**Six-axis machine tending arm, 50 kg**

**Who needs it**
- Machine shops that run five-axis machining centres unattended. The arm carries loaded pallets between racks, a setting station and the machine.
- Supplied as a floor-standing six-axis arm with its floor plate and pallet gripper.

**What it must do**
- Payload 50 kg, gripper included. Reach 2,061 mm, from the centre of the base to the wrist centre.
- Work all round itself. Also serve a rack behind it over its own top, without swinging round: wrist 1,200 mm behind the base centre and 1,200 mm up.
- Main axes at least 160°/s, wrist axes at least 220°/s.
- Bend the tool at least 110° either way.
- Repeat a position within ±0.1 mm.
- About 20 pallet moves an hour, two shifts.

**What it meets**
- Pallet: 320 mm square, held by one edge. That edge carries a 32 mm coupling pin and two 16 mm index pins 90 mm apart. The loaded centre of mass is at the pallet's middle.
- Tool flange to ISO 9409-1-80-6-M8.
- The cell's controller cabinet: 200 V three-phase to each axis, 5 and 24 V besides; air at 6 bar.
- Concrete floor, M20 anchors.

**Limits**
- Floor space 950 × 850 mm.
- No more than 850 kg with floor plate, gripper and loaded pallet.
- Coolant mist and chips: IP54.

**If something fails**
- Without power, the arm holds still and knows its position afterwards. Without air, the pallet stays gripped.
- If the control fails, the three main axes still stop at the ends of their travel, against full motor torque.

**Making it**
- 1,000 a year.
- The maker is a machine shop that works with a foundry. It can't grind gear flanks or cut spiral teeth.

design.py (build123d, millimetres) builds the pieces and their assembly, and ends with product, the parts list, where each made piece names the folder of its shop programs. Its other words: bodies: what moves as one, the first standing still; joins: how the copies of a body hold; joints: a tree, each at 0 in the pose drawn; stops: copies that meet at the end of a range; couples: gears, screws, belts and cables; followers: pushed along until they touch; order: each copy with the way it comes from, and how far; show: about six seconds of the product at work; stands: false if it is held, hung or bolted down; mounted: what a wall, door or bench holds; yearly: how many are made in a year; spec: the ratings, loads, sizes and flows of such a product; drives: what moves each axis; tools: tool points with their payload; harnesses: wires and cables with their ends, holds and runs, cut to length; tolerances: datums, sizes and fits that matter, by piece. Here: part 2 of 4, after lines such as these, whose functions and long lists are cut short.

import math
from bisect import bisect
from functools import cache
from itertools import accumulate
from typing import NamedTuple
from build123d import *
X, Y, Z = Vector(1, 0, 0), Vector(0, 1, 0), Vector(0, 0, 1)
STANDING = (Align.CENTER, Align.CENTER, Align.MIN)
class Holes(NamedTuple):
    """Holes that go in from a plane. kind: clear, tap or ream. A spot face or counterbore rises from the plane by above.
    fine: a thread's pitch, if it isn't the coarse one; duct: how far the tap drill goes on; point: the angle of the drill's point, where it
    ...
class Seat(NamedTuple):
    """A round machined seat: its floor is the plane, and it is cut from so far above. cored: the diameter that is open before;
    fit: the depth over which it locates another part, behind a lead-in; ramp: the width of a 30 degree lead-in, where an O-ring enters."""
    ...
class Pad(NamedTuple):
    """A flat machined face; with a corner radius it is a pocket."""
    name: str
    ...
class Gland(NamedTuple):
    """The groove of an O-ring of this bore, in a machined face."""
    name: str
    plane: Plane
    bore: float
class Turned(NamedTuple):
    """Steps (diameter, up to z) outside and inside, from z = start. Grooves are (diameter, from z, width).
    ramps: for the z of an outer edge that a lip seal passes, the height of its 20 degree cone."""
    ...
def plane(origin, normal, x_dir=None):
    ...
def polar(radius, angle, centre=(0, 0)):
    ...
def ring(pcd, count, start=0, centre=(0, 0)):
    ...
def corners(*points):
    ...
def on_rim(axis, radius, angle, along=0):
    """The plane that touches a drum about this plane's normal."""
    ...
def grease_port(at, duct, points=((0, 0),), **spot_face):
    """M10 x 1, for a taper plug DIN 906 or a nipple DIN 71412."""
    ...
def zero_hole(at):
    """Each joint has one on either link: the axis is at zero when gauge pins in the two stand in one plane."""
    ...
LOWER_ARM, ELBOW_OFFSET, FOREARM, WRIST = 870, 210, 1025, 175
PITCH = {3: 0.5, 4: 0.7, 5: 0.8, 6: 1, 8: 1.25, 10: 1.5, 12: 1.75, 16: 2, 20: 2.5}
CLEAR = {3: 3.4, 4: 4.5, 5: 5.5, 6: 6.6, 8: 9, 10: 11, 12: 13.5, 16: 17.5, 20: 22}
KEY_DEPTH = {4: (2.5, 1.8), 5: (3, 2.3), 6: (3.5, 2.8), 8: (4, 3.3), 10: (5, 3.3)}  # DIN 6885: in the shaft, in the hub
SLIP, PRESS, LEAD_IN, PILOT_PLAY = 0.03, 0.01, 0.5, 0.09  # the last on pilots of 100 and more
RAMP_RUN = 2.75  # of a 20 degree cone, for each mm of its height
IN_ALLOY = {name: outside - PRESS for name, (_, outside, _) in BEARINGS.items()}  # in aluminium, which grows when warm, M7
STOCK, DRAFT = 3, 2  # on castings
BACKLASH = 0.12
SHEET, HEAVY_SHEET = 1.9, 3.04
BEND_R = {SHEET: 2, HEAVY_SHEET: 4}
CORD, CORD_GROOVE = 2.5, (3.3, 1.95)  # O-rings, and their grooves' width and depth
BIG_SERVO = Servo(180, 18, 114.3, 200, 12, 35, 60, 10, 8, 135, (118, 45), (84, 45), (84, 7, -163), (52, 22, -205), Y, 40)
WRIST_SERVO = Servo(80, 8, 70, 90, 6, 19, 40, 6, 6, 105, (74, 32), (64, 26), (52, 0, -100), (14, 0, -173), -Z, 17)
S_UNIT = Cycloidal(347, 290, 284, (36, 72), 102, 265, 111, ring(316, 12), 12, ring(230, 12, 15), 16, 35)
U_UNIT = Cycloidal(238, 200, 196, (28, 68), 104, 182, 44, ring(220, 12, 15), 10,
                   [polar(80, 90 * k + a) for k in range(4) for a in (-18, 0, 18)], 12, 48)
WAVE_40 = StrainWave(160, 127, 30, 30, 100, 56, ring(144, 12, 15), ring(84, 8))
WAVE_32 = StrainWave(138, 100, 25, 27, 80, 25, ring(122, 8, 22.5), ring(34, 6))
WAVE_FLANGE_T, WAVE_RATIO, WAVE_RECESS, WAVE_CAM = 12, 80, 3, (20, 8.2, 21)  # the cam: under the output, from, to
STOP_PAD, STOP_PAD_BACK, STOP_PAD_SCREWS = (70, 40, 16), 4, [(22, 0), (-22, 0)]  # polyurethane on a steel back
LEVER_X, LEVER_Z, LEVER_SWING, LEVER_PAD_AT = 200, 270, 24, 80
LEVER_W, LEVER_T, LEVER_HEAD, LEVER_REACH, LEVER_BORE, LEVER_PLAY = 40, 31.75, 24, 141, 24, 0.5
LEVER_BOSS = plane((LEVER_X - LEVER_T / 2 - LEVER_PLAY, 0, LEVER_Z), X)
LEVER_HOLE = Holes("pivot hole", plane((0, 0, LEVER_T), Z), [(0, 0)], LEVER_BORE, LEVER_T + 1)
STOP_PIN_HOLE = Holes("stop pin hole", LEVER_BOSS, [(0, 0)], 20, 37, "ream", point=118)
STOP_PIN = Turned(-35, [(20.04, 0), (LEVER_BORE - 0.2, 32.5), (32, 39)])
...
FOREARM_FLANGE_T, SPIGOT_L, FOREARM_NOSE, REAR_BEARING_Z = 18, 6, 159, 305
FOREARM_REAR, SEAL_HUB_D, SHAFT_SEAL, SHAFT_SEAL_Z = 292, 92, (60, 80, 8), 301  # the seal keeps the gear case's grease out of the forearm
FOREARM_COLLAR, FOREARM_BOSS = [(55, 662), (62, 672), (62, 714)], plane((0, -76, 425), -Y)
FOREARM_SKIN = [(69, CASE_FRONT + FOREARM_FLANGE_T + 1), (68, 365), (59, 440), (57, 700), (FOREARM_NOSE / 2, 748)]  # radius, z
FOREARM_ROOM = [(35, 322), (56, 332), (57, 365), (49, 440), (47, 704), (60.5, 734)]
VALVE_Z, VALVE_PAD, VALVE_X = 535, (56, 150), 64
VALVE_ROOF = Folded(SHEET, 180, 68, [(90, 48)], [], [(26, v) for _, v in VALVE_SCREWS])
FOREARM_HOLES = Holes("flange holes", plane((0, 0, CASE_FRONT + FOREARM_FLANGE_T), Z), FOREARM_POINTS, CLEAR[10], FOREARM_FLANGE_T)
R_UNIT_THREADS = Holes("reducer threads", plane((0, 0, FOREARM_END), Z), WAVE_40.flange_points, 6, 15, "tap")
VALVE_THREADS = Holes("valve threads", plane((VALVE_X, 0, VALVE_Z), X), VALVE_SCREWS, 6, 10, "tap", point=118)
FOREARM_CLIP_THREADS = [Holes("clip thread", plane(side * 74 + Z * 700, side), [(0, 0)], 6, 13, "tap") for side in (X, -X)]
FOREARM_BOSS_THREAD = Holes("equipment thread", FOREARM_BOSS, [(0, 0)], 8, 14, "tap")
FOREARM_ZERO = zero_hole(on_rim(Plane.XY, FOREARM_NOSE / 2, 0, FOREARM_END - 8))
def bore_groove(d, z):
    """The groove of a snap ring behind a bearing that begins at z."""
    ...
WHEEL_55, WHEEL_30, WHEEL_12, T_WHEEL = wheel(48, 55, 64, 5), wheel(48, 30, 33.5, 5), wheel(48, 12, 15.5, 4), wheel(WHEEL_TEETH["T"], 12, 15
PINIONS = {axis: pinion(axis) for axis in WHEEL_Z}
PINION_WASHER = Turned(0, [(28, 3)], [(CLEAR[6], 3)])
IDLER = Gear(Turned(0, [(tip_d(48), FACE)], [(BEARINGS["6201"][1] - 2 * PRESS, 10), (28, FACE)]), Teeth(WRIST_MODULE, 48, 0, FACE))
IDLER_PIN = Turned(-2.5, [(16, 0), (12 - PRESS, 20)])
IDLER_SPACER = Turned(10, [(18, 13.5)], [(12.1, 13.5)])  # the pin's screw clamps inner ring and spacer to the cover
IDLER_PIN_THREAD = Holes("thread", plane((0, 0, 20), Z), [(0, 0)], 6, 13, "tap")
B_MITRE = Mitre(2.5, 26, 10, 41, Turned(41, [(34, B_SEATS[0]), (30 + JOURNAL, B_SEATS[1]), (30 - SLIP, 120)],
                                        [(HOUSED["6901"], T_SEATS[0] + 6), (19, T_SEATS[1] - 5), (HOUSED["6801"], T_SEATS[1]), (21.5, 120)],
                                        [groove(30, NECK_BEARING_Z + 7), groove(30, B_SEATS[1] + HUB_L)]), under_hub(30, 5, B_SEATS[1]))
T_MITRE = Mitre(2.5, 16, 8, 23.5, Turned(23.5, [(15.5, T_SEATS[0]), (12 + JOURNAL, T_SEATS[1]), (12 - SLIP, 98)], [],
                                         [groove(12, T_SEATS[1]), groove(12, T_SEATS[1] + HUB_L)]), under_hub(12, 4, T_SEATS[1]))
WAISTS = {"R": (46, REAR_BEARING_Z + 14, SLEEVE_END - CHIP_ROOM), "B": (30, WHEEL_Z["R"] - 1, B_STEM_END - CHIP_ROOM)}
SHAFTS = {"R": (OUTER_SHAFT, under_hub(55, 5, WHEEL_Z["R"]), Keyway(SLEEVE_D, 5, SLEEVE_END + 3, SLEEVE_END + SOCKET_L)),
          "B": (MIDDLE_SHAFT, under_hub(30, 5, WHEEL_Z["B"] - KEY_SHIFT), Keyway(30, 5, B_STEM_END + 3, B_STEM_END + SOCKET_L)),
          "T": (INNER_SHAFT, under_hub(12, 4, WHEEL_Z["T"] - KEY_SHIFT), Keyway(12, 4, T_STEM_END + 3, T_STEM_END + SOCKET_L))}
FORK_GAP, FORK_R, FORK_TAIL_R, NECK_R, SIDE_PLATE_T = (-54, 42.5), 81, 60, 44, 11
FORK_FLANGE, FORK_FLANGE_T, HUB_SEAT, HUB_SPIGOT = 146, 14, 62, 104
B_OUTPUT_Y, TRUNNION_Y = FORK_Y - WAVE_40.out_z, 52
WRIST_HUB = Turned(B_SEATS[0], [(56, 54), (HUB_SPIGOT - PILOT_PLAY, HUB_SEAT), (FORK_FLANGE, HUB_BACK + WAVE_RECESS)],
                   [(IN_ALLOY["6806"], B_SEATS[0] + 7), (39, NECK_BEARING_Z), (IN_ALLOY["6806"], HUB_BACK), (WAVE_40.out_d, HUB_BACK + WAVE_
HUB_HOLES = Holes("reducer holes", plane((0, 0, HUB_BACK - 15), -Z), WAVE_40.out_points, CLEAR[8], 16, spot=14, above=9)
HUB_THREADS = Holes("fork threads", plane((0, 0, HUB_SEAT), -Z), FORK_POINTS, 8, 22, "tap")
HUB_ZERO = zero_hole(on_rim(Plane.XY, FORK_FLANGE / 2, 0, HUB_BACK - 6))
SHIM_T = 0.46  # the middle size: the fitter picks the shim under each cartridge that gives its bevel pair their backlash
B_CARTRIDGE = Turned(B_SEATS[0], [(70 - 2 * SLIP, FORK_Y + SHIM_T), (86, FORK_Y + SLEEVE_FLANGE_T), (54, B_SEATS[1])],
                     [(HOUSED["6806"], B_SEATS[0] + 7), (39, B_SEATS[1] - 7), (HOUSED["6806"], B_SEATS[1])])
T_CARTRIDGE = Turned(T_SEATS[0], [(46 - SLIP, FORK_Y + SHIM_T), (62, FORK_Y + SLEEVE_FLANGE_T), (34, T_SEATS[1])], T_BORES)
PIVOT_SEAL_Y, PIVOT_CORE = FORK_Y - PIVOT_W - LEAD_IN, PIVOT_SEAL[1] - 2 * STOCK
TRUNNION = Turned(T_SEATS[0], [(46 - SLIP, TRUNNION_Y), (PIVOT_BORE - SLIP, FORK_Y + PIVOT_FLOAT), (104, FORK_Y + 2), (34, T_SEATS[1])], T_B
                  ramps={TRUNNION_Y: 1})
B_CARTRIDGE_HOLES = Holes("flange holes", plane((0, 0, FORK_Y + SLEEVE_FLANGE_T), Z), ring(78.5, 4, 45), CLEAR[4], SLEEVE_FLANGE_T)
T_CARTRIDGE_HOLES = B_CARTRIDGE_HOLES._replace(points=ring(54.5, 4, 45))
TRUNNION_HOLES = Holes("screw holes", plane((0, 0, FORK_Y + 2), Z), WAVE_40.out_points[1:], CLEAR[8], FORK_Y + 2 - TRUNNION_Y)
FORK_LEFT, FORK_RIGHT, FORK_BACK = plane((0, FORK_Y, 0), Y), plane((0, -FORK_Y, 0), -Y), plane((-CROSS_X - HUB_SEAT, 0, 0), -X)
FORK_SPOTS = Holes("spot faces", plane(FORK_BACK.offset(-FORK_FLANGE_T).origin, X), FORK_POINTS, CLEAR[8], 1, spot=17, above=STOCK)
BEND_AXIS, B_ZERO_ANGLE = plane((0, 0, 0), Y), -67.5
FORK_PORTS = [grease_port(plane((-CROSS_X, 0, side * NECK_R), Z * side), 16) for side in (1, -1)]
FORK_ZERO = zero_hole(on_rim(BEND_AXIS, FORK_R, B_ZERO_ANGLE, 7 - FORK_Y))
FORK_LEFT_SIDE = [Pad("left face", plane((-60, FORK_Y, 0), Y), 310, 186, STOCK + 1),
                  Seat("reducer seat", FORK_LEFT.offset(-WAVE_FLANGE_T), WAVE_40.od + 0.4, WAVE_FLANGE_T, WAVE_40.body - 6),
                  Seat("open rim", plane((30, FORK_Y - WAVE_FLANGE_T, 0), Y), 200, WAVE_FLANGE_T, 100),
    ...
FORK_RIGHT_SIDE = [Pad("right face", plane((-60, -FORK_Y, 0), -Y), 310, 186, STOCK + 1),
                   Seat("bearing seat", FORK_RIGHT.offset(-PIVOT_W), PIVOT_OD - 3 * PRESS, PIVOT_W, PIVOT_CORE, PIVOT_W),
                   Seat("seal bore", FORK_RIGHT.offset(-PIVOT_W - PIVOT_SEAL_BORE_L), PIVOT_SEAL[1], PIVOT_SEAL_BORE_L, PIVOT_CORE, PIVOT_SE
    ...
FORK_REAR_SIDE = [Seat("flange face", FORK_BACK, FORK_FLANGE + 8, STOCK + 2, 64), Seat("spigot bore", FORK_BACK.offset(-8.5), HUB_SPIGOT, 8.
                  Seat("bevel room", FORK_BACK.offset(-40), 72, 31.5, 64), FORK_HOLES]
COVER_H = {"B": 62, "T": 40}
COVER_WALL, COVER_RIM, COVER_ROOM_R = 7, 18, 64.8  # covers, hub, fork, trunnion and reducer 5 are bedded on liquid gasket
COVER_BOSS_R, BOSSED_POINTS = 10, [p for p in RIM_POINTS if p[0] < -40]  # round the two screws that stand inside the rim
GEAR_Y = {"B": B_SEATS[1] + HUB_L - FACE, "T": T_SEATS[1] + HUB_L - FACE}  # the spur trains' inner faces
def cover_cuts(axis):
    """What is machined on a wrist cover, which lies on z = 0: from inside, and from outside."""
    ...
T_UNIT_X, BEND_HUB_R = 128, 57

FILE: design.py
BEND_BARREL = [(38, 30), (39, 88), (57, 99), (69, 114), (69, T_UNIT_X + 2 * STOCK)]  # radius, x
BEND_LEFT, BEND_RIGHT, BEND_FACE = plane((0, B_OUTPUT_Y, 0), Y), plane((0, -TRUNNION_Y, 0), -Y), plane((T_UNIT_X, 0, 0), X)
BEND_LEFT_SIDE = [Seat("rim", BEND_LEFT.offset(WAVE_RECESS), 2 * BEND_HUB_R + 4, STOCK), Seat("reducer seat", BEND_LEFT, WAVE_40.out_d, WAVE_RECESS, fit=WAVE_RECESS)]
BEND_RIGHT_SIDE = [Seat("trunnion face", BEND_RIGHT, 2 * BEND_HUB_R + 4, STOCK, 40), Seat("trunnion bore", BEND_RIGHT.offset(-44), 46, 44, 40, 44),
                   Holes("screw holes", BEND_RIGHT, TRUNNION_HOLES.points, CLEAR[8], TRUNNION_Y + B_OUTPUT_Y + 1)]
BEND_FRONT = [Seat("reducer face", BEND_FACE, WAVE_32.od + 6, STOCK + 2, WAVE_32.body - 6),
              Seat("reducer bore", BEND_FACE.offset(-WAVE_32.depth - 1), WAVE_32.body, WAVE_32.depth + 1, 58, WAVE_32.depth + 1),
              Seat("cartridge seat", plane((FORK_Y, 0, 0), X), 64, 34, 40), Seat("cartridge bore", plane((10, 0, 0), X), 46, FORK_Y - 10, 40, FORK_Y - 10),
              Holes("reducer threads", BEND_FACE, WAVE_32.flange_points, 6, 15, "tap"),
              Holes("cartridge threads", plane((FORK_Y, 0, 0), X), T_CARTRIDGE_HOLES.points, 4, 9, "tap")]
BEND_PORTS = [grease_port(on_rim(BEND_AXIS, BEND_HUB_R, side * 112.5), 40) for side in (1, -1)]
BEND_ZEROS = [zero_hole(on_rim(BEND_AXIS, BEND_HUB_R, B_ZERO_ANGLE, -40)), zero_hole(on_rim(BEND_FACE, BEND_BARREL[-1][0], 270, -7))]

# tool flange to ISO 9409-1-80-6-M8; z = 0 is its face
FLANGE_T = WRIST - T_UNIT_X - WAVE_32.out_z
FLANGE_BORE, FLANGE_FLOOR, FLANGE_POINTS, FLANGE_DOWEL = 50, -14, ring(80, 6), polar(40, 90)
TOOL_FLANGE = Turned(-FLANGE_T - WAVE_RECESS, [(100, 0)], [(WAVE_32.out_d, -FLANGE_T), (16, FLANGE_FLOOR), (FLANGE_BORE, 0)])
FLANGE_HOLES = Holes("reducer holes", plane((0, 0, FLANGE_FLOOR), Z), WAVE_32.out_points, CLEAR[8], 7)
FLANGE_PINS = Holes("drive dowel holes", Plane.XY, [polar(32, angle) for angle in (210, 330)], 8, FLANGE_T + 1, "ream")  # they carry the torque
OUTPUT_PINS = FLANGE_PINS._replace(plane=plane((0, 0, WAVE_32.out_z), Z), d=FLANGE_PINS.d + SLIP, depth=10)  # the dowels are tight in the flange and slide into the reducer
FLANGE_DIAMOND = (10, 8)  # shank, head; spigots centre the flange and the gripper, so their dowels are diamond pins that bear only round the axis
FLANGE_PIN_SEATS = Holes("collar seats", plane((0, 0, PIN_SEAT[1] - FLANGE_T), -Z, -X), FLANGE_PINS.points, 8, 1, spot=8 + PIN_SEAT[0], above=PIN_SEAT[1])
FLANGE_ZERO = zero_hole(on_rim(Plane.XY, TOOL_FLANGE.outside[0][0] / 2, 270, -FLANGE_T / 2))
FLANGE_CUTS = [FLANGE_HOLES, FLANGE_PINS, Holes("tool threads", Plane.XY, FLANGE_POINTS, 8, 12, "tap"), Holes("dowel hole", Plane.XY, [FLANGE_DOWEL], 8, 10, "ream")]

# ---------------------------------------------------------------- gripper and pallet: z along the flange's axis, y up

GRIPPER_R, GRIPPER_T, GRIPPER_SPIGOT, COUPLING_Y, COUPLING = 64, 24, 5, -92, (140, 56, 44)
GRIPPER_HOLES = Holes("flange holes", plane((0, 0, 15), Z), FLANGE_POINTS, CLEAR[8], 16, spot=15, above=GRIPPER_T - 15)
COUPLING_HOLES = Holes("coupling holes", plane((0, COUPLING_Y, 0), -Z), corners((48, 14)), CLEAR[8], GRIPPER_T)
GRIPPER_DOWEL = Holes("dowel hole", plane((*FLANGE_DOWEL, PIN_SEAT[1]), -Z), [(0, 0)], 8, 11, "ream", spot=8 + PIN_SEAT[0], above=PIN_SEAT[1])
GRIPPER_CLIP_THREAD = Holes("clip thread", plane((-22, 4, GRIPPER_T), Z), [(0, 0)], 6, 13, "tap")
PALLET, PALLET_T, PALLET_PIN = 320, 40, (32, 30)
INDEX_PIN, INDEX_POINTS = (16, 18), [(-45, 0), (45, 0)]  # they keep the pallet from turning on its pin
TOWER, TOWER_H, TOWER_TOP, CHUCK_D = 160, 175, 196, 108


# ---------------------------------------------------------------- features


def revolved(points, at=Plane.XY, radius=0, mode=Mode.ADD):
    """Revolves an outline of (radius, z) about the plane's normal; radius rounds its corners off the axis."""
    with BuildSketch(Plane(at.origin, x_dir=at.x_dir, z_dir=-at.y_dir)) as outline:
        Polygon(*points, align=None)
        if radius:
            fillet(outline.vertices().filter_by(lambda v: v.X > 0), radius)
    return revolve(outline.sketch, Axis(at.origin, at.z_dir), mode=mode)


def filled(points):
    """Closes an outline of (radius, z) along the axis."""
    return [(0, points[0][1]), *points] + [(0, points[-1][1])] * (points[-1][0] > 0)


def rod(d, start, end, at=Plane.XY, mode=Mode.ADD):
    with Locations(at.offset(min(start, end))):
        Cylinder(d / 2, abs(end - start), align=STANDING, mode=mode)


def machine(*cuts):
    """Takes seats, pads, glands and holes out of the piece that is being built."""
    for cut in cuts:
        if isinstance(cut, Seat) and cut.fit:
            r, mouth = cut.d / 2, cut.d / 2 + (cut.ramp or LEAD_IN)
            revolved(filled([(r, 0), (r, cut.fit - (cut.ramp * math.sqrt(3) or LEAD_IN)), (mouth, cut.fit), (mouth, cut.above + LEAD_IN)]), cut.plane, mode=Mode.SUBTRACT)
        elif isinstance(cut, Seat):
            rod(cut.d, 0, cut.above, cut.plane, Mode.SUBTRACT)
        elif isinstance(cut, Gland):
            cord_groove(cut.bore, 0, -1, cut.plane)
        elif isinstance(cut, Pad):
            with BuildSketch(cut.plane) as face:
                RectangleRounded(cut.length, cut.width, cut.corner) if cut.corner else Rectangle(cut.length, cut.width)
            extrude(face.sketch, cut.above, mode=Mode.SUBTRACT)
        else:
            steps = [(cut.spot / 2, cut.above), (cut.spot / 2, 0)] * bool(cut.spot) + [(cut.d / 2, 0), (cut.d / 2, -cut.depth)]
            if cut.kind != "clear":
                core, beyond = drilled(cut)
                steps += [(core / 2, -cut.depth)] * (beyond > cut.depth) + [(core / 2, -beyond), (0, -beyond - point_length(core, cut.point))]
            with BuildPart(mode=Mode.PRIVATE) as hole:
                revolved(filled(steps))
            with Locations(*[cut.plane.location * Pos(*p) for p in cut.points]):
                add(hole.part, mode=Mode.SUBTRACT)


def point_length(d, angle=140):
    return d / 2 * math.tan(math.radians(90 - angle / 2))


def drilled(holes):
    """Diameter and depth of the drill that goes ahead of a tap or reamer."""
    if holes.kind == "tap":
        pitch = holes.fine or PITCH[holes.d]
        return round(holes.d - pitch + 0.01, 1), max(holes.depth + 2 * pitch, holes.duct)
    if holes.kind == "ream":
        return round(holes.d - (0.2 if holes.d < 13 else 0.5), 1), holes.depth + 2 * (holes.point == 180)
    return holes.d, holes.depth


def contour(start, steps, side=1, ramps={}):
    """(radius, z) along turned steps, outside (1) or inside (-1), with a lead-in on every edge that stands out."""
    points = []
    for k, (d, end) in enumerate(steps):
        r, begin = d / 2, steps[k - 1][1] if k else start
        first, last = (d > 0 and (not 0 <= n < len(steps) or side * (d - steps[n][0]) > 4 * LEAD_IN) for n in (k - 1, k + 1))
        (rise, run), (fall, run_out) = ((ramps[z], RAMP_RUN * ramps[z]) if z in ramps else (LEAD_IN, LEAD_IN) for z in (begin, end))
        points += [(r - side * rise, begin), (r, begin + run)] if first else [(r, begin)]
        points += [(r, end - run_out), (r - side * fall, end)] if last else [(r, end)]
    return points


def turn(sizes):
    inside = contour(sizes.start, sizes.inside or [(0, sizes.outside[-1][1])], -1)
    revolved(contour(sizes.start, sizes.outside, 1, sizes.ramps) + inside[::-1])
    cut_grooves(sizes.grooves)
    cut_grooves(sizes.bore_grooves, -1)


def cut_grooves(grooves, side=1):
    for d, z, width in grooves:
        revolved([(d / 2, z), (d / 2 + 3 * side, z), (d / 2 + 3 * side, z + width), (d / 2, z + width)], mode=Mode.SUBTRACT)


def cord_groove(bore, z, way, at=Plane.XY):
    """The groove of an O-ring in a face at z, sunk that way."""
    r, (width, depth) = (bore + CORD) / 2, CORD_GROOVE
    revolved([(r - width / 2, z), (r + width / 2, z), (r + width / 2, z + way * depth), (r - width / 2, z + way * depth)], at, mode=Mode.SUBTRACT)


def hub_keyway(key):
    with Locations((0, 0, key.start)):
        Box(key.d / 2 + KEY_DEPTH[key.width][1], key.width, key.end - key.start, align=(Align.MIN, Align.CENTER, Align.MIN), mode=Mode.SUBTRACT)


def keyway_relief(key, z):
    """The cross hole that a blind keyway runs out into."""
    return Holes("keyway relief", plane((key.d / 2 + 8, 0, z), X), [(0, 0)], key.width + 1, 10.5)


def key_floor(key):
    return Plane((key.d / 2 - KEY_DEPTH[key.width][0], 0, (key.start + key.end) / 2), x_dir=Z, z_dir=X)


def shaft_key(key, mode):
    """A round-ended keyway in a shaft, or the key that stands in it."""
    with BuildSketch(key_floor(key)) as slot:
        SlotOverall(key.end - key.start, key.width)
    extrude(slot.sketch, sum(KEY_DEPTH[key.width]) - 0.3, mode=mode)


def half_tooth(module, count, r):
    """Half the angle, in degrees, that a 20 degree involute tooth takes up at radius r."""
    pressure = math.radians(20)
    here = math.acos(min(1, module * count / 2 * math.cos(pressure) / r))
    return math.degrees((math.pi / 2 - BACKLASH / 2 / module) / count + math.tan(pressure) - pressure - math.tan(here) + here)


def cut_teeth(teeth):
    """Spur teeth, the first of them on +x."""
    module, count = teeth.module, teeth.count
    pitch_r, gap = module * count / 2, 180 / count
    root, tip = pitch_r - 1.25 * module, pitch_r + 1.05 * module
    foot = max(root, pitch_r * math.cos(math.radians(20)))
    radii = [root] * (foot > root) + [foot, 0.6 * foot + 0.4 * tip, tip]
    flanks = [[polar(r, gap + side * (gap - half_tooth(module, count, r))) for r in radii] for side in (-1, 1)]
    with BuildSketch(mode=Mode.PRIVATE) as space:
        with BuildLine():
            for flank in flanks:
                ThreePointArc(*flank[-3:])
            Polyline(*flanks[0][-3::-1], *flanks[1][:-2])
            Polyline(flanks[0][-1], polar(tip + module, gap), flanks[1][-1])
        make_face()
    cutter = extrude(space.sketch.moved(Pos(Z=teeth.start)), teeth.end - teeth.start, dir=Z, mode=Mode.PRIVATE)
    with PolarLocations(0, count):
        add(cutter, mode=Mode.SUBTRACT)


def drafted(sketch, ahead, behind):
    """Extrudes a sketch that lies on the parting both ways, with draft."""
    extrude(sketch, ahead, taper=DRAFT)
    extrude(sketch, -behind, taper=DRAFT)


def wedge(at, low, high, reach, mode, draft=1.2):
    """A slab from low to high along the plane's x, that narrows away from the parting y = 0 (or widens, with a negative draft)."""
    lean = reach * math.tan(math.radians(draft))
    with BuildSketch(at) as section:
        Polygon((low, 0), (low + lean, -reach), (high - lean, -reach), (high, 0), (high - lean, reach), (low + lean, reach), align=None)
    extrude(section.sketch, 4 * reach, both=True, mode=mode)


def section(x, y0, y1, z0, z1, n, mid, slope):
    """The outline across X at x: y0 to y1 wide at height mid, z0 to z1 high. n: 2 an ellipse, 6 nearly square. Both halves lean in from mid by slope."""
    y, half, edges = (y0 + y1) / 2, (y1 - y0) / 2, []
    for high in (z1 - mid, z0 - mid):
        lean = min(slope * abs(high), 0.6 * half)
        turns = [k * math.pi / 400 for k in range(401)]
        rise = [abs(math.sin(t)) ** (2 / n) if 0 < k < 400 else 0 for k, t in enumerate(turns)]
        fine = [Vector(x, y + (half - lean * r) * math.copysign(abs(math.cos(t)) ** (2 / n), math.cos(t)), mid + high * r) for t, r in zip(turns, rise)]
        run = [0, *accumulate((b - a).length for a, b in zip(fine, fine[1:]))]
        spots = [(bisect(run, s := run[-1] * k / 12) - 1, s) for k in range(1, 12)]
        points = [fine[0], *(fine[i] + (fine[i + 1] - fine[i]) * ((s - run[i]) / (run[i + 1] - run[i])) for i, s in spots), fine[-1]]
        ways = [Vector(0, -lean, way * high).normalized() * (run[-1] / 12) for way in (1, -1)]
        edges.append(Edge.make_spline(points, ways, parameters=list(range(13)), scale=False))
    return Wire(edges)


def barrel(row, depth):
    """Rows that close an end as a barrel about z."""
    x, y0, y1, z0, z1, n, mid = row
    y, out = (y0 + y1) / 2, []
    for f in (0.12, 0.2, 0.3, 0.4, 0.5, 0.6, 0.7, 0.8, 0.87, 0.93, 0.97, 0.99, 1):
        high = 1 - (1 - f) ** 4 * 1.3
        out.append((x + depth * (1 - math.sqrt(1 - f * f)), y + (y0 - y) * f, y + (y1 - y) * f, mid + (z0 - mid) * high, mid + (z1 - mid) * high, n, mid))
    return out


def even(rows):
    """Rows at even steps, on curves that pass through the given ones and never overshoot them."""
    steps = [math.hypot(b[0] - a[0], max(abs(v - u) for u, v in zip(a[1:5], b[1:5]))) for a, b in zip(rows, rows[1:])]
    rates = [[(v - u) / h for u, v in zip(a, b)] for a, b, h in zip(rows, rows[1:], steps)]
    slopes = [rates[0], *([2 * p * q / (p + q) if p * q > 0 else 0 for p, q in zip(a, b)] for a, b in zip(rates, rates[1:])), rates[-1]]
    out, count = [], min(max(round(sum(steps) / 30), 12), 44)
    for i in range(count):
        s, k = i * sum(steps) / (count - 1), 0
        while k < len(steps) - 1 and s > steps[k]:
            s, k = s - steps[k], k + 1
        t, h = s / steps[k], steps[k]
        out.append([(1 + 2 * t) * (1 - t) ** 2 * a + t * (1 - t) ** 2 * h * p + t * t * (3 - 2 * t) * b + t * t * (t - 1) * h * q
                    for a, b, p, q in zip(rows[k], rows[k + 1], slopes[k], slopes[k + 1])])
    return out


def flowing(rows, wall=0, barrels=None, at=Plane.XY):
    """A smooth solid along X through rows (x, y0, y1, z0, z1, n, mid), or with a wall the room inside it. barrels: the radii that close its two ends."""
    rows = [(x, y0 + wall, y1 - wall, z0 + wall, z1 - wall, n, mid) for x, y0, y1, z0, z1, n, mid in rows]
    if barrels:
        rows = barrel(rows[0], barrels[0]) + rows[1:-1] + barrel(rows[-1], -barrels[1])[::-1]
    rows = even(rows)
    near = [(rows[max(k - 1, 0)], rows[min(k + 1, len(rows) - 1)]) for k in range(len(rows))]
    steep = [min(math.hypot(1, max(abs(b[1] - a[1]), abs(b[2] - a[2])) / (b[0] - a[0])), 4) for a, b in near]
    return Solid.make_loft([at * section(*row, math.tan(math.radians(DRAFT)) * s) for row, s in zip(rows, steep)])


# ---------------------------------------------------------------- floor plate and base


def make_floor_plate():
    with BuildPart() as plate:
        with BuildSketch():
            RectangleRounded(PLATE_L, PLATE_W, PLATE_CORNER)
        extrude(amount=PLATE_T)
        chamfer(plate.edges().group_by(Axis.Z)[-1], PLATE_CHAMFER)
        machine(*PLATE_HOLES, PLATE_DOWELS, PLATE_PIN_SEAT)
    return plate.part


def tunnel(rows, floor, radius):
    """The connector housing behind the base's drum, or the room in it."""
    sections = []
    for x, half, top in rows:
        with BuildSketch(plane((x, 0, floor), X)) as arch:
            Trapezoid(2 * half, top - floor, 90 - DRAFT, align=(Align.CENTER, Align.MIN))
            fillet(arch.vertices().group_by(Axis.Y)[-1], radius)
        sections.append(arch.sketch.face())
    loft(sections)


@cache
def base_skin():
    with BuildPart() as skin:
        with BuildSketch(Plane.XY.offset(-2 * STOCK)) as foot:
            Rectangle(FOOT_L, FOOT_W)
            with Locations(Location((FOOT_L / 2, 0), 90)):
                Trapezoid(*FOOT_NOTCH, 30, align=(Align.CENTER, Align.MIN), mode=Mode.SUBTRACT)
            fillet(foot.vertices(), FOOT_CORNER)
        extrude(amount=FOOT_T + 2 * STOCK, taper=DRAFT)
        fillet(skin.edges().group_by(Axis.Z)[-1], 4)
        revolved(filled(BASE_DRUM))
        for side in (1, -1):
            for reach, width, z in BASE_RIB:
                with BuildSketch(Plane.XY.offset(z).rotated((0, 0, side * 45))):
                    RectangleRounded(reach, width, 8, align=(Align.MIN, Align.CENTER))
            loft()
        tunnel(TUNNEL, -3 * STOCK, 26)
        for z in (BASE_LUG_FOOT, TUNNEL_TOP + 1):
            with BuildSketch(plane((sum(BASE_LUG_X) / 2, 0, z), Z)):
                spread_x, spread_y = (2 * (TUNNEL_TOP - z) * math.tan(math.radians(angle)) for angle in (DRAFT, LEVER_SWING))
                RectangleRounded(BASE_LUG_X[1] - BASE_LUG_X[0] + spread_x, BASE_LUG_W + spread_y, 3)
        loft()
        split(bisect_by=Plane.XY.offset(-STOCK))
        split(bisect_by=Plane.XY.offset(TUNNEL_TOP), keep=Keep.BOTTOM)
        split(bisect_by=plane((BASE_REAR - 2 * STOCK, 0, 0), X.rotate(Axis.Y, 1.2)))
    return skin.part


@cache
def base_room():
    with BuildPart() as room:
        revolved(filled([(BASE_ROOM_R, -30), (BASE_ROOM_R, BASE_CEILING - STOCK)]), radius=8)
        tunnel(TUNNEL_ROOM, TUNNEL_FLOOR, 16)
        rod(TUBE_D - 6, 0, BASE_TOP + 12)
    return room.part


def make_base():
    with BuildPart() as base:
        add(base_skin())
        add(base_room(), mode=Mode.SUBTRACT)
        machine(*BASE_UNDERSIDE, *BASE_UPPER_SIDE, *BASE_REAR_SIDE, FOOT_HOLES, BASE_EARTH_THREAD, BASE_PORT, BASE_ZERO)
    return base.part


def spread(centres, points):
    return [(x + u, y + v) for x, y in centres for u, v in points]


def make_connector_plate():
    with BuildPart() as plate:
        with BuildSketch():
            RectangleRounded(PANEL_W, PANEL_H, PANEL_CORNER)
            for socket in (POWER_SOCKET, SIGNAL_SOCKET):
                with Locations(socket.at):
                    RectangleRounded(*socket.window, 2, mode=Mode.SUBTRACT)
            for points, d in ((PANEL_POINTS + [EARTH_POINT], CLEAR[5]), (SOCKET_SCREWS, 4), ([AIR_POINT], AIR_HOLE),
                              (spread(BOARD_POINTS, BOARD_HOLES), STANDOFF_D), (spread(BATTERY_POINTS, BATTERY_SCREWS), CLEAR[3])):
                with Locations(*points):
                    Circle(d / 2, mode=Mode.SUBTRACT)
        extrude(amount=PANEL_T)
    return plate.part


def make_plate_gasket():
    with BuildPart() as gasket:
        with BuildSketch():
            RectangleRounded(PANEL_W, PANEL_H, PANEL_CORNER)
            RectangleRounded(*GASKET_WINDOW, PANEL_CORNER / 2, mode=Mode.SUBTRACT)
            with Locations(*PANEL_POINTS):
                Circle(CLEAR[5] / 2, mode=Mode.SUBTRACT)
        extrude(amount=GASKET_T)
    return gasket.part


def make_battery_board():
    with BuildPart() as board:
        with BuildSketch():
            Rectangle(*BOARD_SIZE)
            with Locations(*BOARD_HOLES):
                Circle(1.6, mode=Mode.SUBTRACT)
        extrude(amount=BOARD_T)
    return board.part


# ---------------------------------------------------------------- turret

CHEEK_ROWS, CHEEK_AT = [(*row, 4, CHEEK_MID) for row in CHEEK], Plane((0, 0, 0), x_dir=Z, z_dir=Y)


@cache
def turret_skin():
    with BuildPart() as skin:
        revolved(filled([(TABLE_R, TABLE_SEAT - STOCK), (TABLE_R - 2, TABLE_TOP)]))
        fillet(skin.edges().group_by(Axis.Z)[-1], 8)
        split(bisect_by=plane((0, -TABLE_FLAT, 0), Y))
        with BuildSketch(S_MOTOR_FACE.offset(STOCK)):
            Rectangle(BIG_SERVO.flange + 2, BIG_SERVO.flange + 2, rotation=S_SEAT_ANGLE)
            Circle(113, mode=Mode.INTERSECT)
        extrude(amount=-LEDGE_T - STOCK)
        revolved(filled([(50, -88), (66, -20)]), S_MOTOR_FACE, radius=8)
        with BuildPart() as bowl:
            revolved(filled(BOWL_OUTSIDE), SHOULDER_AXIS)
            fillet(bowl.edges().group_by(Axis.Y)[-1], 5)
        with Locations((GUSSET_X, GUSSET_Y, TABLE_TOP - 10)):
            Box(GUSSET_T, 108 - GUSSET_Y, 150, align=(Align.CENTER, Align.MIN, Align.MIN))
        with BuildPart():
            for face in STOP_FACES:
                with BuildSketch(face) as horn:
                    Polygon(*[((y - STOP_Y) * face.x_dir.Y, r - STOP_R) for y, r in HORN[::-round(face.x_dir.Y)]], align=None)
                    fillet(horn.vertices(), 6)
                extrude(amount=-HORN_T)
            rod(2 * HORN[1][1] + 12, -100, 100, SHOULDER_AXIS, Mode.INTERSECT)
            split(bisect_by=TURRET_CROWN.plane.offset(STOCK), keep=Keep.BOTTOM)
        for face in SWING_FACES:
            with BuildSketch(face.shift_origin(face.origin - X * 34)):
                RectangleRounded(STOP_PAD[0] + 4, STOP_PAD[1] + 72, 5)
            extrude(amount=-38)
        revolved(filled([(26, -60), (24, 0)]), LEVER_BOSS, radius=3)
        add(flowing(CHEEK_ROWS, at=CHEEK_AT))
        revolved(filled([(17, -14), (13, 0)]), CHEEK_CLIP_THREAD.plane)
    return skin.part


@cache
def bowl_room():
    with BuildPart() as room:
        revolved(filled([(BOWL_HOLE / 2, BOWL_OUTSIDE[0][1] - 1), (BOWL_HOLE / 2, BOWL_INSIDE[0][1]), *BOWL_INSIDE]), SHOULDER_AXIS)
    return room.part


@cache
def cheek_room():
    with BuildPart() as room:
        with BuildSketch(Plane.XZ) as outline:
            Polygon(*CHEEK_ROOM, align=None)
            fillet(outline.vertices(), 12)
        extrude(amount=-200)
        add(flowing(CHEEK_ROWS[1:-1], CHEEK_WALL, at=CHEEK_AT), mode=Mode.INTERSECT)
        rod(CHEEK_WINDOW_D, 90, 190, plane((CHEEK_WINDOW[0], 0, CHEEK_WINDOW[1]), Y))
    return room.part


@cache
def table_room():
    with BuildPart() as room:
        revolved(filled([(S_UNIT.pilot / 2 - STOCK, TABLE_SEAT - 20), (S_UNIT.pilot / 2 - 6, TABLE_CEILING)]), radius=10)
        rod(TUBE_D + 6, TABLE_SEAT, S_MOTOR_Z + 10)
        rod(72, -76, 10, S_MOTOR_FACE)
    return room.part


def make_turret():
    with BuildPart() as turret:
        add(turret_skin())
        add([cheek_room(), table_room(), bowl_room()], mode=Mode.SUBTRACT)
        machine(*TURRET_UNDERSIDE, *TURRET_UPPER_SIDE, *TURRET_MOTOR_SIDE, *TURRET_ARM_SIDE, TURRET_CROWN)
        machine(BRACKET_HOLES, LEDGE_HOLES, L_CARRIER_HOLES, TABLE_PORTS, BOWL_PORT, GUARD_THREADS, CHEEK_CLIP_THREAD)
        machine(*PAD_THREADS, STOP_PIN_HOLE, TABLE_ZERO, BOWL_ZERO)
    return turret.part


def make_stop_lever():
    with BuildPart() as lever:
        with BuildSketch():
            with Locations((0, LEVER_HEAD)):
                RectangleRounded(LEVER_W, LEVER_HEAD + LEVER_REACH, 8, align=(Align.CENTER, Align.MAX))
        extrude(amount=LEVER_T)
        machine(LEVER_HOLE)
    return lever.part

def make_hose_rail():
    outer = RAIL_R + 2
    with BuildPart() as rail:
        with BuildSketch() as flat:
            with Locations(RAIL_CENTRE):
                Circle(outer)
                Circle(outer - RAIL_W, mode=Mode.SUBTRACT)
                Rectangle(outer, outer, align=Align.MAX, mode=Mode.INTERSECT)
            with Locations((RAIL_END, RAIL_CENTRE[1] - outer)):
                Rectangle(RAIL_END - RAIL_CENTRE[0], RAIL_W, align=(Align.MAX, Align.MIN))
                Rectangle(92, 73, align=(Align.MAX, Align.MIN))
            fillet(flat.vertices().filter_by(lambda v: abs(v.X - RAIL_CENTRE[0]) > 1), 6)
            with Locations(*POST_THREADS.points):
                Circle(CLEAR[8] / 2, mode=Mode.SUBTRACT)
            with Locations(*RAIL_CLIP_POINTS):
                Circle(3, mode=Mode.SUBTRACT)
        extrude(amount=RAIL_T)
    return rail.part


def make_folded(sizes):
    sheet = sizes.thickness
    with BuildPart() as strip:
        Box(sizes.base, sizes.width, sheet, align=(Align.MIN, Align.CENTER, Align.MIN))
        with Locations(*sizes.holes):
            Hole(CLEAR[6] / 2)
        for edge, bends in ((Pos(sizes.base, 0, sheet / 2), sizes.ahead), (Pos(0, 0, sheet / 2) * Rot(Z=180), sizes.behind)):
            for angle, leg in bends:
                centre = Pos(Z=math.copysign(BEND_R[sheet] + sheet / 2, angle))
                with BuildSketch(Plane(edge * Plane.YZ.location)):
                    Rectangle(sizes.width, sheet)
                revolve(axis=Axis((edge * centre).position, Plane(edge).y_dir * -angle), revolution_arc=abs(angle))
                edge = edge * centre * Rot(Y=-angle) * centre.inverse()
                with Locations(edge):
                    Box(leg, sizes.width, sheet, align=(Align.MIN, Align.CENTER, Align.CENTER))
                edge = edge * Pos(leg, 0, 0)
    return strip.part


def make_cable_guard():
    return make_folded(CABLE_GUARD)


def make_hose_channel():
    return make_folded(HOSE_CHANNEL)


def make_hose_hood():
    return make_folded(HOOD)


def make_valve_roof():
    return make_folded(VALVE_ROOF)


# ---------------------------------------------------------------- lower arm

ARM_ROWS = [(x, -half, half, inner, outer, 4, ARM_MID) for x, half, inner, outer in ARM]


@cache
def lower_arm_skin():
    with BuildPart() as skin:
        add(flowing(ARM_ROWS, barrels=(ARM[0][1], ARM[-1][1])))
        for x, r, _ in ARM_HUBS:
            with BuildPart() as flange:
                revolved(filled([(r - 1, -STOCK), (r, ARM_MID), (r - 1, ARM_FLANGE_T + 8)]), plane((x, 0, 0), Z))
                fillet(flange.edges().group_by(Axis.Z)[-1], 12)
        with BuildSketch(Plane.XY.offset(ARM_MID), mode=Mode.PRIVATE) as ear:
            Polygon(*[(r, -half) for r, half in STOP_EAR], *STOP_EAR[::-1], align=None, rotation=-STOP_ANGLE)
            fillet(ear.vertices(), 12)
        drafted(ear.sketch, ARM_FLANGE_T + 6 - ARM_MID, ARM_MID + STOCK)
        with BuildSketch(Plane.XY.offset(-STOP_LUG[2])):
            with Locations(Rot(Z=-STOP_ANGLE) * Pos(STOP_R, 0)):
                RectangleRounded(*STOP_LUG[:2], 3)
        extrude(amount=STOP_LUG[2], taper=-1.2)
        revolved(filled(ARM_CROWN), ELBOW_HUB, radius=4)
        with BuildSketch(ARM_BOSS.offset(-14)):
            SlotOverall(70, 36, rotation=90)
        extrude(amount=14, taper=20)
        with BuildSketch(Plane.XY.offset(12)):
            with Locations(*[(x, 0) for x in WINDOW_X]):
                SlotOverall(WINDOW_COVER[0] + 12, WINDOW_COVER[1] + 12)
        extrude(amount=-12 - STOCK, taper=15)
        for pads in (ARM_CLIP_THREADS, CHANNEL_THREADS, ARM_EARTH_THREAD):
            for p in pads.points:
                revolved(filled([(18, -14), (13, 0)]), Plane(pads.plane.location * Pos(*p)))
    return skin.part


@cache
def grease_rooms():
    with BuildPart() as rooms:
        for x, _, room in ARM_HUBS:
            revolved(filled([(room[0][0], -2 * STOCK), *room]), plane((x, 0, 0), Z))
    return rooms.part


@cache
def lower_arm_room():
    with BuildPart() as room:
        add(flowing(ARM_ROWS[1:-1], ARM_WALL))
        split(bisect_by=Plane.YZ.offset(ARM_ROOM[0]))
        split(bisect_by=Plane.YZ.offset(ARM_ROOM[1]), keep=Keep.BOTTOM)
        with BuildSketch():
            for x, _, grease_room in ARM_HUBS:
                with Locations((x, 0)):
                    RegularPolygon(grease_room[0][0] + 12, 14, major_radius=False, rotation=90)
        extrude(amount=ARM_PAD_Z, mode=Mode.SUBTRACT)
        for x, r, _ in ARM_HUBS:
            rod(2 * r - 8, 0, ARM_FLANGE_T - 2, plane((x, 0, 0), Z), Mode.SUBTRACT)  # the ring that holds the reducer's threads
        with BuildSketch(Plane.XY.offset(-STOCK)):
            with Locations(*[(x, 0) for x in WINDOW_X]):
                SlotOverall(*WINDOW)
        extrude(amount=ARM_FLANGE_T)
    return room.part


def make_lower_arm():
    with BuildPart() as arm:
        add(lower_arm_skin())
        add([lower_arm_room(), grease_rooms()], mode=Mode.SUBTRACT)
        machine(*ARM_SHOULDER_END, *ARM_ELBOW_END, *ARM_PORTS, *HUB_PORTS, *ARM_ZEROS, ARM_CLIP_THREADS, CHANNEL_THREADS, BOSS_THREADS, ARM_EARTH_THREAD)
    return arm.part


def make_arm_cover():
    with BuildPart() as cover:
        with BuildSketch():
            SlotOverall(*WINDOW_COVER)
            with Locations(*WINDOW_SCREWS):
                Circle(CLEAR[5] / 2, mode=Mode.SUBTRACT)
        extrude(amount=SHEET)
    return cover.part


# ---------------------------------------------------------------- elbow housing and forearm

FOREARM_AXIS = plane((0, 0, ELBOW_OFFSET), X)


def elbow_box(rows):
    return flowing([(x, low, high, -left, -right, 4, 0) for x, low, high, right, left in rows], at=Plane.XZ)


@cache
def elbow_skin():
    with BuildPart() as motor_room:
        with BuildSketch(Plane.XZ, mode=Mode.PRIVATE) as corner:
            with Locations((CASE_REAR - 4, BOX_DECK)):
                RectangleRounded(300, 200, BOX_FILLET, align=(Align.MAX, Align.MIN))
        for side in (1, -1):
            extrude(corner.sketch, side * 98, taper=-1.2)
    with BuildPart() as skin:
        half, (side, low), top = WRIST_SERVO.flange / 2, WRIST_MOTOR_XY["B"], WRIST_CENTRES
        right = [(side + half, low - half), (side + half, low + half + 4), (half + 2, top + half + 1)]
        with BuildSketch(FOREARM_AXIS.offset(CASE_REAR - 10)) as shield:
            Polygon((0, low - half - 4), *right, (0, top + half + 3), *[(-u, v) for u, v in right[::-1]], align=None)
            fillet(shield.vertices().filter_by(lambda v: abs(v.X) > 1), 8)
        extrude(amount=CASE_FRONT - CASE_REAR + 20)
        revolved(filled([(66, CASE_REAR + 25), (FOREARM_FLANGE / 2 - 0.5, CASE_FRONT - 30), (FOREARM_FLANGE / 2 - 0.5, CASE_FRONT + 8)]), FOREARM_AXIS)
        wedge(Plane.XY, CASE_REAR - 4.5, CASE_FRONT + 20, 100, Mode.INTERSECT)
        with BuildPart():
            add(elbow_box(ELBOW_BOX))
            add(motor_room.part, mode=Mode.SUBTRACT)
        wedge(Plane.XY, SHELF_X, CASE_FRONT + 4.5, 100, Mode.INTERSECT)
        revolved(filled([(20, -36), (12, 0)]), CASE_CLIP_THREAD.plane)
        with BuildSketch(Plane.XZ, mode=Mode.PRIVATE) as pad:
            with Locations((EQUIPMENT_PAD.plane.origin.X, EQUIPMENT_PAD.plane.origin.Z + EQUIPMENT_PAD.above)):
                RectangleRounded(EQUIPMENT_PAD.length - 4, 60, 3, align=(Align.CENTER, Align.MAX))
        drafted(pad.sketch, *[EQUIPMENT_PAD.width / 2 - 2] * 2)
        with BuildPart() as drum:
            revolved(filled(DRUM_OUTSIDE), plane((0, 0, 0), Y, -Z))
            fillet(drum.edges().group_by(Axis.Y)[-1], 8)
        with BuildSketch(Plane.XZ, mode=Mode.PRIVATE) as shelf:
            with Locations((SHELF_X - STOCK, SHELF_Z[0])):
                RectangleRounded(100, SHELF_Z[1] - SHELF_Z[0] + STOCK, 5, align=Align.MIN)
        drafted(shelf.sketch, -SHELF_Y[0], SHELF_Y[1])
        root = Plane.XZ.offset(-DOG_Y[0])
        flanks = [[face.origin + face.x_dir * u + face.z_dir * (w + (DOG_Y[0] - BUFFER_Y) * math.tan(math.radians(DRAFT))) for u, w in ((-28, 0), (28, 0), (28, -22))]
                  for face in (thread.plane for thread in BUFFER_THREADS)]
        with BuildPart():
            with BuildSketch(root) as dog:
                Polygon(*[(p.X, p.Z) for p in flanks[0] + flanks[1][::-1]], align=None)
                fillet(dog.vertices(), 6)
            extrude(amount=DOG_Y[0] - DOG_Y[1], taper=DRAFT)
            add(motor_room.part, mode=Mode.SUBTRACT)
        revolved(filled(DRUM_INSIDE), plane((0, 0, 0), Y, -Z), mode=Mode.SUBTRACT)
    return skin.part


@cache
def elbow_room():
    with BuildPart() as room:
        rod(CASE_BORE - 6, CASE_FLOOR, CASE_FRONT + 10, FOREARM_AXIS)
        rod(*SHAFT_END_ROOM, CASE_FLOOR, FOREARM_AXIS)
        for xy in WRIST_MOTOR_XY.values():
            rod(PINION_ROOM, CASE_REAR - 10, PINION_ROOM_END, Plane(FOREARM_AXIS.location * Pos(*xy)))
    return room.part


@cache
def box_room():
    with BuildPart() as room:
        with BuildSketch(Plane.XZ) as outline:
            with Locations((80, -48)):
                Rectangle(CASE_FRONT, ELBOW_OFFSET, align=Align.MIN)
            Circle(DRUM_INSIDE[-1][0] + 18, mode=Mode.SUBTRACT)
            fillet(outline.vertices(), 8)
        extrude(amount=100, both=True)
        add(elbow_box(ELBOW_BOX_ROOM), mode=Mode.INTERSECT)
        rod(BOX_WINDOW_D, -50, 4, BOX_WINDOW)
    return room.part


def make_elbow_housing():
    with BuildPart() as housing:
        add(elbow_skin())
        add([elbow_room(), box_room()], mode=Mode.SUBTRACT)
        rod(46, -40, 10, U_MOTOR_FACE, Mode.SUBTRACT)
        machine(*ELBOW_MOTOR_SIDE, *ELBOW_ARM_SIDE, *ELBOW_BACK, *ELBOW_FRONT, *ELBOW_TOP)
        machine(ELBOW_FIXTURE_HOLES, EQUIPMENT_PAD, EQUIPMENT_THREADS, *BUFFER_THREADS, DRUM_PORT, DRUM_ZERO)
    return housing.part


def make_segment_washer():
    with BuildPart() as washer:
        with BuildSketch() as flat:
            Circle(SEGMENT_R)
            split(bisect_by=Plane.YZ.offset(SEGMENT_CHORD))
            fillet(flat.vertices().group_by(Axis.X)[0], 3)
            with Locations(*U_UNIT.carrier_points[:3]):
                Circle(U_CARRIER_HOLES.d / 2, mode=Mode.SUBTRACT)
        extrude(amount=SEGMENT_T)
    return washer.part


@cache
def forearm_skin():
    rear, flange, spigot = FOREARM_REAR, FOREARM_FLANGE / 2 + STOCK, CASE_BORE / 2 + STOCK
    along = Plane((0, 0, 0), x_dir=Z, z_dir=Y)
    with BuildPart() as skin:
        rod(2 * flange, rear - STOCK, FOREARM_SKIN[1][1])
        wedge(along, CASE_FRONT - STOCK - 1, FOREARM_SKIN[0][1] + STOCK, 100, Mode.INTERSECT)
        with BuildSketch(Plane.XZ) as outline:
            Polygon(*filled([(spigot, rear - 2 * STOCK), (spigot, CASE_FRONT), *FOREARM_SKIN, (FOREARM_NOSE / 2, FOREARM_END + 2 * STOCK)]), align=None)
            fillet(outline.vertices().filter_by(lambda v: FOREARM_SKIN[1][1] - 1 < v.Y < FOREARM_END), 25)
        revolve(axis=Axis.Z)
        wedge(along, rear - STOCK - 1, FOREARM_END + STOCK + 1, 100, Mode.INTERSECT)
        revolved(filled(FOREARM_COLLAR))
        revolved([(0, -22), (18, -22), (12, -0.5), (0, 0)], FOREARM_BOSS)
        with BuildSketch(VALVE_THREADS.plane.offset(-18)):
            RectangleRounded(*VALVE_PAD, 10)
        extrude(amount=18, taper=5)
        for thread in FOREARM_CLIP_THREADS:
            revolved(filled([(20, -26), (13, 0)]), thread.plane)
    return skin.part


@cache
def forearm_room():
    with BuildPart() as room:
        revolved(filled([(FOREARM_ROOM[0][0], FOREARM_REAR - 6), *FOREARM_ROOM, (FOREARM_ROOM[-1][0], FOREARM_END + 6)]))
    return room.part


REAR_SEAT = contour(FOREARM_REAR, [(SHAFT_SEAL[1], SHAFT_SEAL_Z), (IN_ALLOY["6812"], REAR_BEARING_Z + 10), (73, FOREARM_ROOM[1][1])], -1)[:-1]
REAR_GROOVE = bore_groove(78, REAR_BEARING_Z)
FRONT_SEAT = contour(FOREARM_END - WAVE_40.depth - 2, [(WAVE_40.body, FOREARM_END)], -1)[1:]
REAR_FLANGE = contour(FOREARM_REAR, [(SEAL_HUB_D, CASE_FRONT - SPIGOT_L), (CASE_BORE - PILOT_PLAY, CASE_FRONT), (FOREARM_FLANGE, CASE_FRONT + FOREARM_FLANGE_T)])
FLANGE_ROOT = FOREARM_SKIN[0][0] + 0.5  # the screws' face is turned down to this radius


def make_forearm():
    far, front = FOREARM_FLANGE, CASE_FRONT + FOREARM_FLANGE_T
    with BuildPart() as forearm:
        add(forearm_skin())
        add(forearm_room(), mode=Mode.SUBTRACT)
        revolved(filled([*REAR_FLANGE, (FLANGE_ROOT, front), (FLANGE_ROOT, front + 5), (far, front + 5), (far, FOREARM_END)]), mode=Mode.INTERSECT)
        revolved(filled(REAR_SEAT), mode=Mode.SUBTRACT)
        revolved(filled(FRONT_SEAT), mode=Mode.SUBTRACT)
        cut_grooves([REAR_GROOVE], -1)
        machine(FOREARM_HOLES, R_UNIT_THREADS, VALVE_THREADS, *FOREARM_CLIP_THREADS, FOREARM_BOSS_THREAD, FOREARM_ZERO)
    return forearm.part


def waist_contour(blank, d, start, end):
    stock, r = blank.outside[-1][0] / 2, d / 2
    return [(stock, start), (r, start + RAMP_RUN * (stock - r)), (r, end - RAMP_RUN * (stock - r)), (stock, end)]


def make_drive_shaft(axis):
    blank, wheel_key, socket_key = SHAFTS[axis]
    with BuildPart() as shaft:
        turn(blank)
        if axis in WAISTS:
            revolved(waist_contour(blank, *WAISTS[axis]), mode=Mode.SUBTRACT)
        shaft_key(wheel_key, Mode.SUBTRACT)
        hub_keyway(socket_key)
        machine(keyway_relief(socket_key, socket_key.start))
    return shaft.part


def make_outer_shaft():
    return make_drive_shaft("R")


def make_middle_shaft():
    return make_drive_shaft("B")


def make_inner_shaft():
    return make_drive_shaft("T")


# ---------------------------------------------------------------- gears


def make_gear(gear, *holes):
    with BuildPart() as piece:
        turn(gear.blank)
        cut_teeth(gear.teeth)
        if gear.keyway:
            hub_keyway(gear.keyway)
        machine(*holes)
    return piece.part


def make_centre_gear():
    return make_gear(CENTRE_GEAR, CENTRE_GEAR_HOLES)


def make_s_pinion():
    return make_gear(S_PINION)


def make_l_input_gear():
    return make_gear(L_INPUT, keyway_relief(L_INPUT.keyway, L_INPUT.keyway.end))


def make_u_input_gear():
    return make_gear(U_INPUT, keyway_relief(U_INPUT.keyway, U_INPUT.keyway.end))


def make_r_pinion():
    return make_gear(PINIONS["R"])


def make_b_pinion():
    return make_gear(PINIONS["B"])


def make_t_pinion():
    return make_gear(PINIONS["T"])


def make_sleeve_gear():
    return make_gear(WHEEL_55)


def make_b_gear():
    return make_gear(WHEEL_30)


def make_t_gear():
    return make_gear(WHEEL_12)


def make_t_shaft_gear():
    return make_gear(T_WHEEL)


def make_idler_gear():
    return make_gear(IDLER)


def cone_distance(mitre):
    return mitre.module * mitre.count / math.sqrt(2)


def mitre_head(mitre):
    """(radius, z) round a mitre gear's head: tip cone, straight rim and back."""
    outer, m = cone_distance(mitre), mitre.module
    small = 1 - mitre.face / outer
    on_cone = lambda size, height: (size * (outer + height) / math.sqrt(2), size * (outer - height) / math.sqrt(2))
    heel = on_cone(1, m)
    return [on_cone(small, m), heel, (heel[0], mitre.back - LEAD_IN), (heel[0] - LEAD_IN, mitre.back)]


def mitre_space(mitre):
    """Half a tooth space on the back cone, as (across, height over the pitch cone): the root's middle, and three points of the flank."""
    outer, m = cone_distance(mitre), mitre.module
    count = 2 * outer / m
    flank = [polar(outer + h * m, 180 / count - half_tooth(m, count, outer + h * m)) for h in (-0.6, 0.2, 1.2)]
    return [(0, -1.3 * m)] + [(across + BACKLASH / 4, r - outer) for r, across in flank]


def make_mitre(mitre):
    head, stem, (root, *flank) = mitre_head(mitre), mitre.stem, mitre_space(mitre)
    generator, sections = Vector(1, 0, 1).normalized(), []
    for size in (0.5, 1.4):
        with BuildSketch(Plane(generator * size * cone_distance(mitre), x_dir=-Y, z_dir=generator)) as space:
            sides = [[(side * size * u, size * v) for u, v in flank] for side in (1, -1)]
            with BuildLine():
                for side in sides:
                    ThreePointArc(*side)
                ThreePointArc(sides[0][0], (0, size * root[1]), sides[1][0])
                Line(sides[0][-1], sides[1][-1])
            make_face()
        sections.append(space.sketch.face())
    with BuildPart() as gap:
        loft(sections, ruled=True)
    with BuildPart() as gear:
        inside = contour(head[0][1], stem.inside or [(0, stem.outside[-1][1])], -1)
        revolved(head + [(stem.outside[0][0] / 2, stem.start)] + contour(stem.start, stem.outside)[2:] + inside[::-1])
        cut_grooves(stem.grooves)
        shaft_key(mitre.keyway, Mode.SUBTRACT)
        with PolarLocations(0, mitre.count, 180 / mitre.count):
            add(gap.part, mode=Mode.SUBTRACT)
    return gear.part


def make_b_bevel_gear():
    return make_mitre(B_MITRE)


def make_t_bevel_gear():
    return make_mitre(T_MITRE)


# ---------------------------------------------------------------- turned pieces


def make_turned(sizes, *holes):
    with BuildPart() as piece:
        turn(sizes)
        machine(*holes)
    return piece.part


def make_cable_tube():
    return make_turned(CABLE_TUBE, TUBE_HOLES)


def make_rail_post():
    return make_turned(RAIL_POST)


def make_stop_pin():
    return make_turned(STOP_PIN, STOP_PIN_THREAD)


def make_s_pinion_washer():
    return make_turned(S_WASHER)


def make_pinion_washer():
    return make_turned(PINION_WASHER)


def make_idler_pin():
    return make_turned(IDLER_PIN, IDLER_PIN_THREAD)


def make_idler_spacer():
    return make_turned(IDLER_SPACER)


def make_wrist_hub():
    return make_turned(WRIST_HUB, HUB_HOLES, HUB_THREADS, HUB_ZERO)


def make_b_cartridge():
    return make_turned(B_CARTRIDGE, B_CARTRIDGE_HOLES)


def make_t_cartridge():
    return make_turned(T_CARTRIDGE, T_CARTRIDGE_HOLES)


def make_shim(cartridge, holes):
    (spigot, _), (flange, _), _ = cartridge.outside
    with BuildPart() as shim:
        with BuildSketch():
            Circle(flange / 2)
            Circle(round(spigot) / 2 + 0.2, mode=Mode.SUBTRACT)
            with Locations(*holes.points):
                Circle(holes.d / 2, mode=Mode.SUBTRACT)
        extrude(amount=SHIM_T)
    return shim.part


def make_b_shim():
    return make_shim(B_CARTRIDGE, B_CARTRIDGE_HOLES)


def make_t_shim():
    return make_shim(T_CARTRIDGE, T_CARTRIDGE_HOLES)


def make_trunnion():
    return make_turned(TRUNNION, TRUNNION_HOLES)


def make_tool_flange():
    return make_turned(TOOL_FLANGE, *FLANGE_CUTS, FLANGE_PIN_SEATS, FLANGE_ZERO)


# ---------------------------------------------------------------- wrist and gripper


def cheek_outline(at, inset=0):
    """A wrist cheek: a round end on the bend axis, a smaller one on the cross shaft, and straight flanks."""
    big, small = FORK_R - inset, FORK_TAIL_R - inset
    angle = 90 + math.degrees(math.asin((big - small) / CROSS_X))
    with BuildSketch(at) as outline:
        with BuildLine():
            nose = ThreePointArc(polar(big, -angle), (big, 0), polar(big, angle))
            tail = ThreePointArc(polar(small, angle, (-CROSS_X, 0)), (-CROSS_X - small, 0), polar(small, -angle, (-CROSS_X, 0)))
            Line(nose @ 1, tail @ 0)
            Line(tail @ 1, nose @ 0)
        make_face()
    return outline.sketch


@cache
def fork_skin():
    wide, back = FORK_Y + 2 * STOCK, FORK_BACK.origin.X
    with BuildPart() as gap:
        wedge(Plane.YZ, *FORK_GAP, 100, Mode.ADD, draft=-1.2)
        split(bisect_by=Plane.YZ.offset(-CROSS_X + 10))
        rod(2 * NECK_R + 3, -wide, wide, plane((-CROSS_X, 0, 0), Y), Mode.SUBTRACT)
    with BuildPart() as skin:
        with BuildSketch(Plane.XZ) as keyhole:
            Circle(FORK_R - 0.5)
            Rectangle(CROSS_X + HUB_SEAT - 5, 2 * NECK_R, align=(Align.MAX, Align.CENTER))
            fillet(keyhole.vertices().filter_by(lambda v: -FORK_R < v.X < 0), 6)
        extrude(amount=wide, both=True)
        with BuildPart():
            extrude(cheek_outline(Plane.XZ), wide, both=True)
            wedge(Plane.YZ, SIDE_PLATE_T - FORK_Y, FORK_Y - SIDE_PLATE_T, 100, Mode.SUBTRACT, draft=-1.2)
        with BuildPart():  # a collar round the seat of reducer 5
            extrude(cheek_outline(Plane.XZ), wide, both=True)
            rod(WAVE_40.od + 12, 0, wide, plane((0, 0, 0), Y), Mode.INTERSECT)
        with BuildPart():
            rod(FORK_FLANGE, -2 * FORK_FLANGE_T, 2 * STOCK, FORK_BACK)
            wedge(Plane.XZ, back - STOCK - 1, back + FORK_FLANGE_T + STOCK, 100, Mode.INTERSECT)
        wedge(Plane.YZ, -FORK_Y - STOCK - 1, FORK_Y + STOCK + 1, 100, Mode.INTERSECT)
        add(gap.part, mode=Mode.SUBTRACT)
    return skin.part


@cache
def fork_rooms():
    cross, out = plane((-CROSS_X, 0, 0), Y), FORK_Y + 2 * STOCK
    with BuildPart() as neck:
        rod(64, -25, out, cross)
        rod(40, -out, 0, cross)
        rod(64, -38, 2 * STOCK, FORK_BACK)
    with BuildPart() as cheeks:
        rod(WAVE_40.body - 6, 0, out, plane((0, 0, 0), Y))
        rod(PIVOT_CORE, -out, 0, plane((0, 0, 0), Y))
    return [neck.part, cheeks.part]


def make_wrist_fork():
    with BuildPart() as fork:
        add(fork_skin())
        add(fork_rooms(), mode=Mode.SUBTRACT)
        machine(*FORK_LEFT_SIDE, *FORK_RIGHT_SIDE, *FORK_REAR_SIDE, FORK_SPOTS, *FORK_PORTS, FORK_ZERO)
    return fork.part


@cache
def cover_skin(axis):
    with BuildPart() as skin:
        extrude(cheek_outline(Plane.XY.offset(-STOCK)), COVER_H[axis] + STOCK, taper=1.2)
        fillet(skin.edges().group_by(Axis.Z)[-1], 13)
    return skin.part


@cache
def cover_room(axis):
    roof, deep = COVER_H[axis] - COVER_WALL, {"B": WAVE_40.depth + 3, "T": 16}[axis]
    with BuildPart() as room:
        extrude(cheek_outline(Plane.XY.offset(-STOCK), COVER_RIM), roof + STOCK, taper=1.2)
        for p in BOSSED_POINTS:
            revolved(filled([(COVER_BOSS_R - 1.5, -STOCK), (COVER_BOSS_R, roof + 1)]), plane((*p, 0), Z), mode=Mode.SUBTRACT)
        revolved(filled([(COVER_ROOM_R + 0.5, -STOCK), (COVER_ROOM_R - 0.6, deep), (COVER_ROOM_R - 16, roof - 4)]))
        revolved(filled([(NECK_R + 1, -STOCK), (NECK_R + 0.5, 10), (NECK_R - 6, 16)]), plane((-CROSS_X, 0, 0), Z))
        revolved(filled([(12, GEAR_Y[axis] - FORK_Y + IDLER_SPACER.outside[0][1] - STOCK), (15, roof + 1)]), plane((-CROSS_X / 2, 0, 0), Z), mode=Mode.SUBTRACT)
    return room.part


def make_wrist_cover(axis):
    inside, outside = cover_cuts(axis)
    with BuildPart() as cover:
        add(cover_skin(axis))
        add(cover_room(axis), mode=Mode.SUBTRACT)
        machine(*inside, *outside)
    return cover.part


def make_b_cover():
    return make_wrist_cover("B")

def make_t_cover():
    return make_wrist_cover("T")


@cache
def bend_skin():
    with BuildPart() as skin:
        rod(2 * BEND_HUB_R, -FORK_Y, FORK_Y, plane((0, 0, 0), Y))
        wedge(Plane.YZ, -TRUNNION_Y - STOCK, B_OUTPUT_Y + WAVE_RECESS + STOCK, 100, Mode.INTERSECT)
        with BuildSketch(Plane.YZ) as throat:
            Polygon((40, 0), (38, 50), (-44, 50), (-46, 0), (-44, -50), (38, -50), align=None)
            fillet(throat.vertices().filter_by(lambda v: abs(v.Y) > 1), 24)
        extrude(amount=BEND_BARREL[3][1])
        revolved(filled(BEND_BARREL), Plane.YZ)
        wedge(Plane.XZ, -2 * BEND_HUB_R, T_UNIT_X + STOCK + 1, 100, Mode.INTERSECT)
    return skin.part


@cache
def bend_room():
    with BuildPart() as room:
        rod(40, -FORK_Y, 24, plane((0, 0, 0), Y))
        revolved(filled([(19, 0), (20, FORK_Y + STOCK), (29, FORK_Y + STOCK), (29, T_UNIT_X - WAVE_32.depth + 2),
                         (WAVE_32.body / 2 - STOCK, T_UNIT_X - WAVE_32.depth + 2), (WAVE_32.body / 2 - STOCK, T_UNIT_X + 8)]), Plane.YZ)
    return room.part


def make_bend_housing():
    with BuildPart() as housing:
        add(bend_skin())
        add(bend_room(), mode=Mode.SUBTRACT)
        machine(*BEND_LEFT_SIDE, *BEND_RIGHT_SIDE, *BEND_FRONT, *BEND_PORTS, *BEND_ZEROS)
    return housing.part
